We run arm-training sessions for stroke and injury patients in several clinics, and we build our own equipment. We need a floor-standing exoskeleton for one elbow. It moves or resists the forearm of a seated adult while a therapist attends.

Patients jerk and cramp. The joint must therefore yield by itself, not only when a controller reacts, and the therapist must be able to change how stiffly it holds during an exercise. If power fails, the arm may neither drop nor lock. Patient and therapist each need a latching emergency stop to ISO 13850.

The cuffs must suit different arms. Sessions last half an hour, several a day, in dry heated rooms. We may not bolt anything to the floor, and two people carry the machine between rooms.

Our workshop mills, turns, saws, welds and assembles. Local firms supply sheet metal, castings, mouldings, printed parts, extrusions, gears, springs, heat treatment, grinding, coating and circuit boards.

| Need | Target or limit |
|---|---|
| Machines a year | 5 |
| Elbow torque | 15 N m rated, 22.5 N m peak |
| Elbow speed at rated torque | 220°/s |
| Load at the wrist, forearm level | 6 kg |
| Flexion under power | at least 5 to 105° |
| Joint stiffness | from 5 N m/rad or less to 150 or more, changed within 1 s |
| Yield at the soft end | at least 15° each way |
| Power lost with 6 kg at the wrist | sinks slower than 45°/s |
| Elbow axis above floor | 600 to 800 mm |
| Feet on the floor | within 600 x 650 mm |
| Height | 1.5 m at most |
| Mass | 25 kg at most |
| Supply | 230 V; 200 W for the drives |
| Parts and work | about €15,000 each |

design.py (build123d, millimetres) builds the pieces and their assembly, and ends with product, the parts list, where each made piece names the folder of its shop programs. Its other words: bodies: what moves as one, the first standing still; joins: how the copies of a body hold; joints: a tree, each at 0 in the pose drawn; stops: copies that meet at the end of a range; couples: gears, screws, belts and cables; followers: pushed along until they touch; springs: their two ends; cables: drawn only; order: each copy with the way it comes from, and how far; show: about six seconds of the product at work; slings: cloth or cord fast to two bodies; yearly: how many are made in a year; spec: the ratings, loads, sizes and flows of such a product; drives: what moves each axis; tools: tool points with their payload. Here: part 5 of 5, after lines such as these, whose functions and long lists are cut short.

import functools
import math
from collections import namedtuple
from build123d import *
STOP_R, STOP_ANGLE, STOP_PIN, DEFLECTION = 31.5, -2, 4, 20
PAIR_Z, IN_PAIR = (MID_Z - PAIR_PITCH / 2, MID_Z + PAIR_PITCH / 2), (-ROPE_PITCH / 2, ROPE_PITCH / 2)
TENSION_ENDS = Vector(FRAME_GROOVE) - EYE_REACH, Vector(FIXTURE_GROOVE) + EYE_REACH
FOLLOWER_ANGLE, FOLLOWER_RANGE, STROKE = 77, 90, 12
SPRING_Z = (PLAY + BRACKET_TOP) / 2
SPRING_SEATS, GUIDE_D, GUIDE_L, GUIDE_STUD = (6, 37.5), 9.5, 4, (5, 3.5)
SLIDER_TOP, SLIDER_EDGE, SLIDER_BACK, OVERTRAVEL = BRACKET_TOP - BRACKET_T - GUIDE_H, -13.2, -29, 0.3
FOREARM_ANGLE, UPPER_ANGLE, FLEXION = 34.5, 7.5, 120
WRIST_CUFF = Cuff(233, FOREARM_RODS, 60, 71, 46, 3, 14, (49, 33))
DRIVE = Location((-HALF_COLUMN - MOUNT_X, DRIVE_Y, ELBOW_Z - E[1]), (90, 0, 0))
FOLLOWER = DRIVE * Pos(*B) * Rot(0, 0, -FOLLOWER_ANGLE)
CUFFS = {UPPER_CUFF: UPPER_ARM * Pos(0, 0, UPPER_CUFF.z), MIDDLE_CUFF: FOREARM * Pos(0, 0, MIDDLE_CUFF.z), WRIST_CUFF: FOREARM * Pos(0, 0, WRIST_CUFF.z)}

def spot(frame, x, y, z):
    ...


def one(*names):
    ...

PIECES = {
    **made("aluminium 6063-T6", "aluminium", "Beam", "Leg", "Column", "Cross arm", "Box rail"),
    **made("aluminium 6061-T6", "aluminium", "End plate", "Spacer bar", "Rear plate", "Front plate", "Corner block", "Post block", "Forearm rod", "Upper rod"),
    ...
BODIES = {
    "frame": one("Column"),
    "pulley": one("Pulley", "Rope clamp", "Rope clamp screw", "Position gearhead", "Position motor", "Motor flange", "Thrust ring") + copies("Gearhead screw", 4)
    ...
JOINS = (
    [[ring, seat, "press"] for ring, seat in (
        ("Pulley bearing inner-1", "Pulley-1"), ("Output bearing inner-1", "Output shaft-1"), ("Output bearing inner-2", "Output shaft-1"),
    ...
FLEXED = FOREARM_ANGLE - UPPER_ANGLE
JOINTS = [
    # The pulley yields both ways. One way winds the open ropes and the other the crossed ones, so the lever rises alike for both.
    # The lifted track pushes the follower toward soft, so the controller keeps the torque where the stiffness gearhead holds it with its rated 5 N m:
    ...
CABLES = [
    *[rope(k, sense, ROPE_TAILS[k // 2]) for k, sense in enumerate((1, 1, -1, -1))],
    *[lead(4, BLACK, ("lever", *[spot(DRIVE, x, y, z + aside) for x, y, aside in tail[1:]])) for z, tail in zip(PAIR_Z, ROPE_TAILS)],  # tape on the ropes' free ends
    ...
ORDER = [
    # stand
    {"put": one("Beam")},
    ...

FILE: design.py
product = {
    "name": "Elbow exoskeleton with a variable-stiffness drive",
    "yearly": 5,
    "pieces": PIECES,
    "bodies": BODIES,
    "joins": JOINS,
    "joints": JOINTS,
    "stops": [{"joint": "lever", "at": angle, "between": one("Curved lever", "Stop pin")} for angle in (0, DEFLECTION)]
    + [{"joint": "deflection", "at": angle, "between": ["Pulley-1", "Spacer bar-3"]} for angle in (-DEFLECTION, DEFLECTION)]
    + [{"joint": "spring", "at": end, "between": one("Slider", "Travel pin")} for end in (-OVERTRAVEL, STROKE)]
    + [{"joint": "elbow", "at": flexion - FLEXED, "between": ["Output shaft-1", stop]} for flexion, stop in ((0, "Buffer-1"), (FLEXION, "Elbow stop pin-2"))]
    + [{"joint": "stiffness", "at": setting - FOLLOWER_ANGLE, "between": one("Follower bracket", "Post block")} for setting in (0, FOLLOWER_RANGE)],
    # The lever's angle is the deflection without its sign: the ratio is 1 by the open ropes above 0, and -1 by the crossed ropes below 0
    "couples": [{"follows": "lever", "drive": "deflection", "ratio": 1, "cable": True}],
    "followers": [{"joint": "spring", "between": one("Roller outer", "Curved lever"), "toward": -1}],
    "springs": [{"copy": "Die spring-1", "from": ["follower", spot(FOLLOWER, SPRING_SEATS[0], 0, SPRING_Z)], "to": ["slider", spot(FOLLOWER, SPRING_SEATS[1], 0, SPRING_Z)]}]
    + [{"copy": f"Tension spring-{k}", "from": ["frame", spot(DRIVE * Pos(0, 0, z), *TENSION_ENDS[0])], "to": ["lever", spot(DRIVE * Pos(0, 0, z), *TENSION_ENDS[1])]} for k, z in enumerate(PAIR_Z, 1)],
    "slings": [[f"{name} strap-1", f"left {name.lower()} wing", f"right {name.lower()} wing"] for name in ("Upper", "Middle", "Wrist")],
    "cables": CABLES,
    # speeds are what 80 W and 20 W give at rated torque, through gearheads of 72 and 75 %; neither has a holding brake, and without power both are short-circuited
    "drives": [{"joint": "elbow", "by": one("Position gearhead", "Position shaft"), "rated": 15, "peak": 22.5, "speed": 220, "brake": False},
               {"joint": "stiffness", "by": one("Stiffness gearhead", "Stiffness shaft"), "rated": 5, "peak": 6.3, "speed": 170, "brake": False}],
    "tools": [{"on": "Forearm cuff bar-3", "at": spot(CUFFS[WRIST_CUFF], 0, 35, 0), "payload_kg": 6}],
    "order": ORDER,
    "show": [{"move": {"elbow": 85}, "seconds": 1.5}, {"move": {"elbow": -20}, "seconds": 1.5}, {"move": {"stiffness": 30 - FOLLOWER_ANGLE, "elbow": 40}, "seconds": 1},
             {"move": {"deflection": 14}, "seconds": 0.7}, {"move": {"deflection": 0}, "seconds": 0.5}, {"move": {"stiffness": 0, "elbow": 0}, "seconds": 1}],
    "spec": {"grams": 22500, "volts": 230, "watts": 200, "loads": [{"joint": "elbow", "newton_metres": 22.5}]},
}
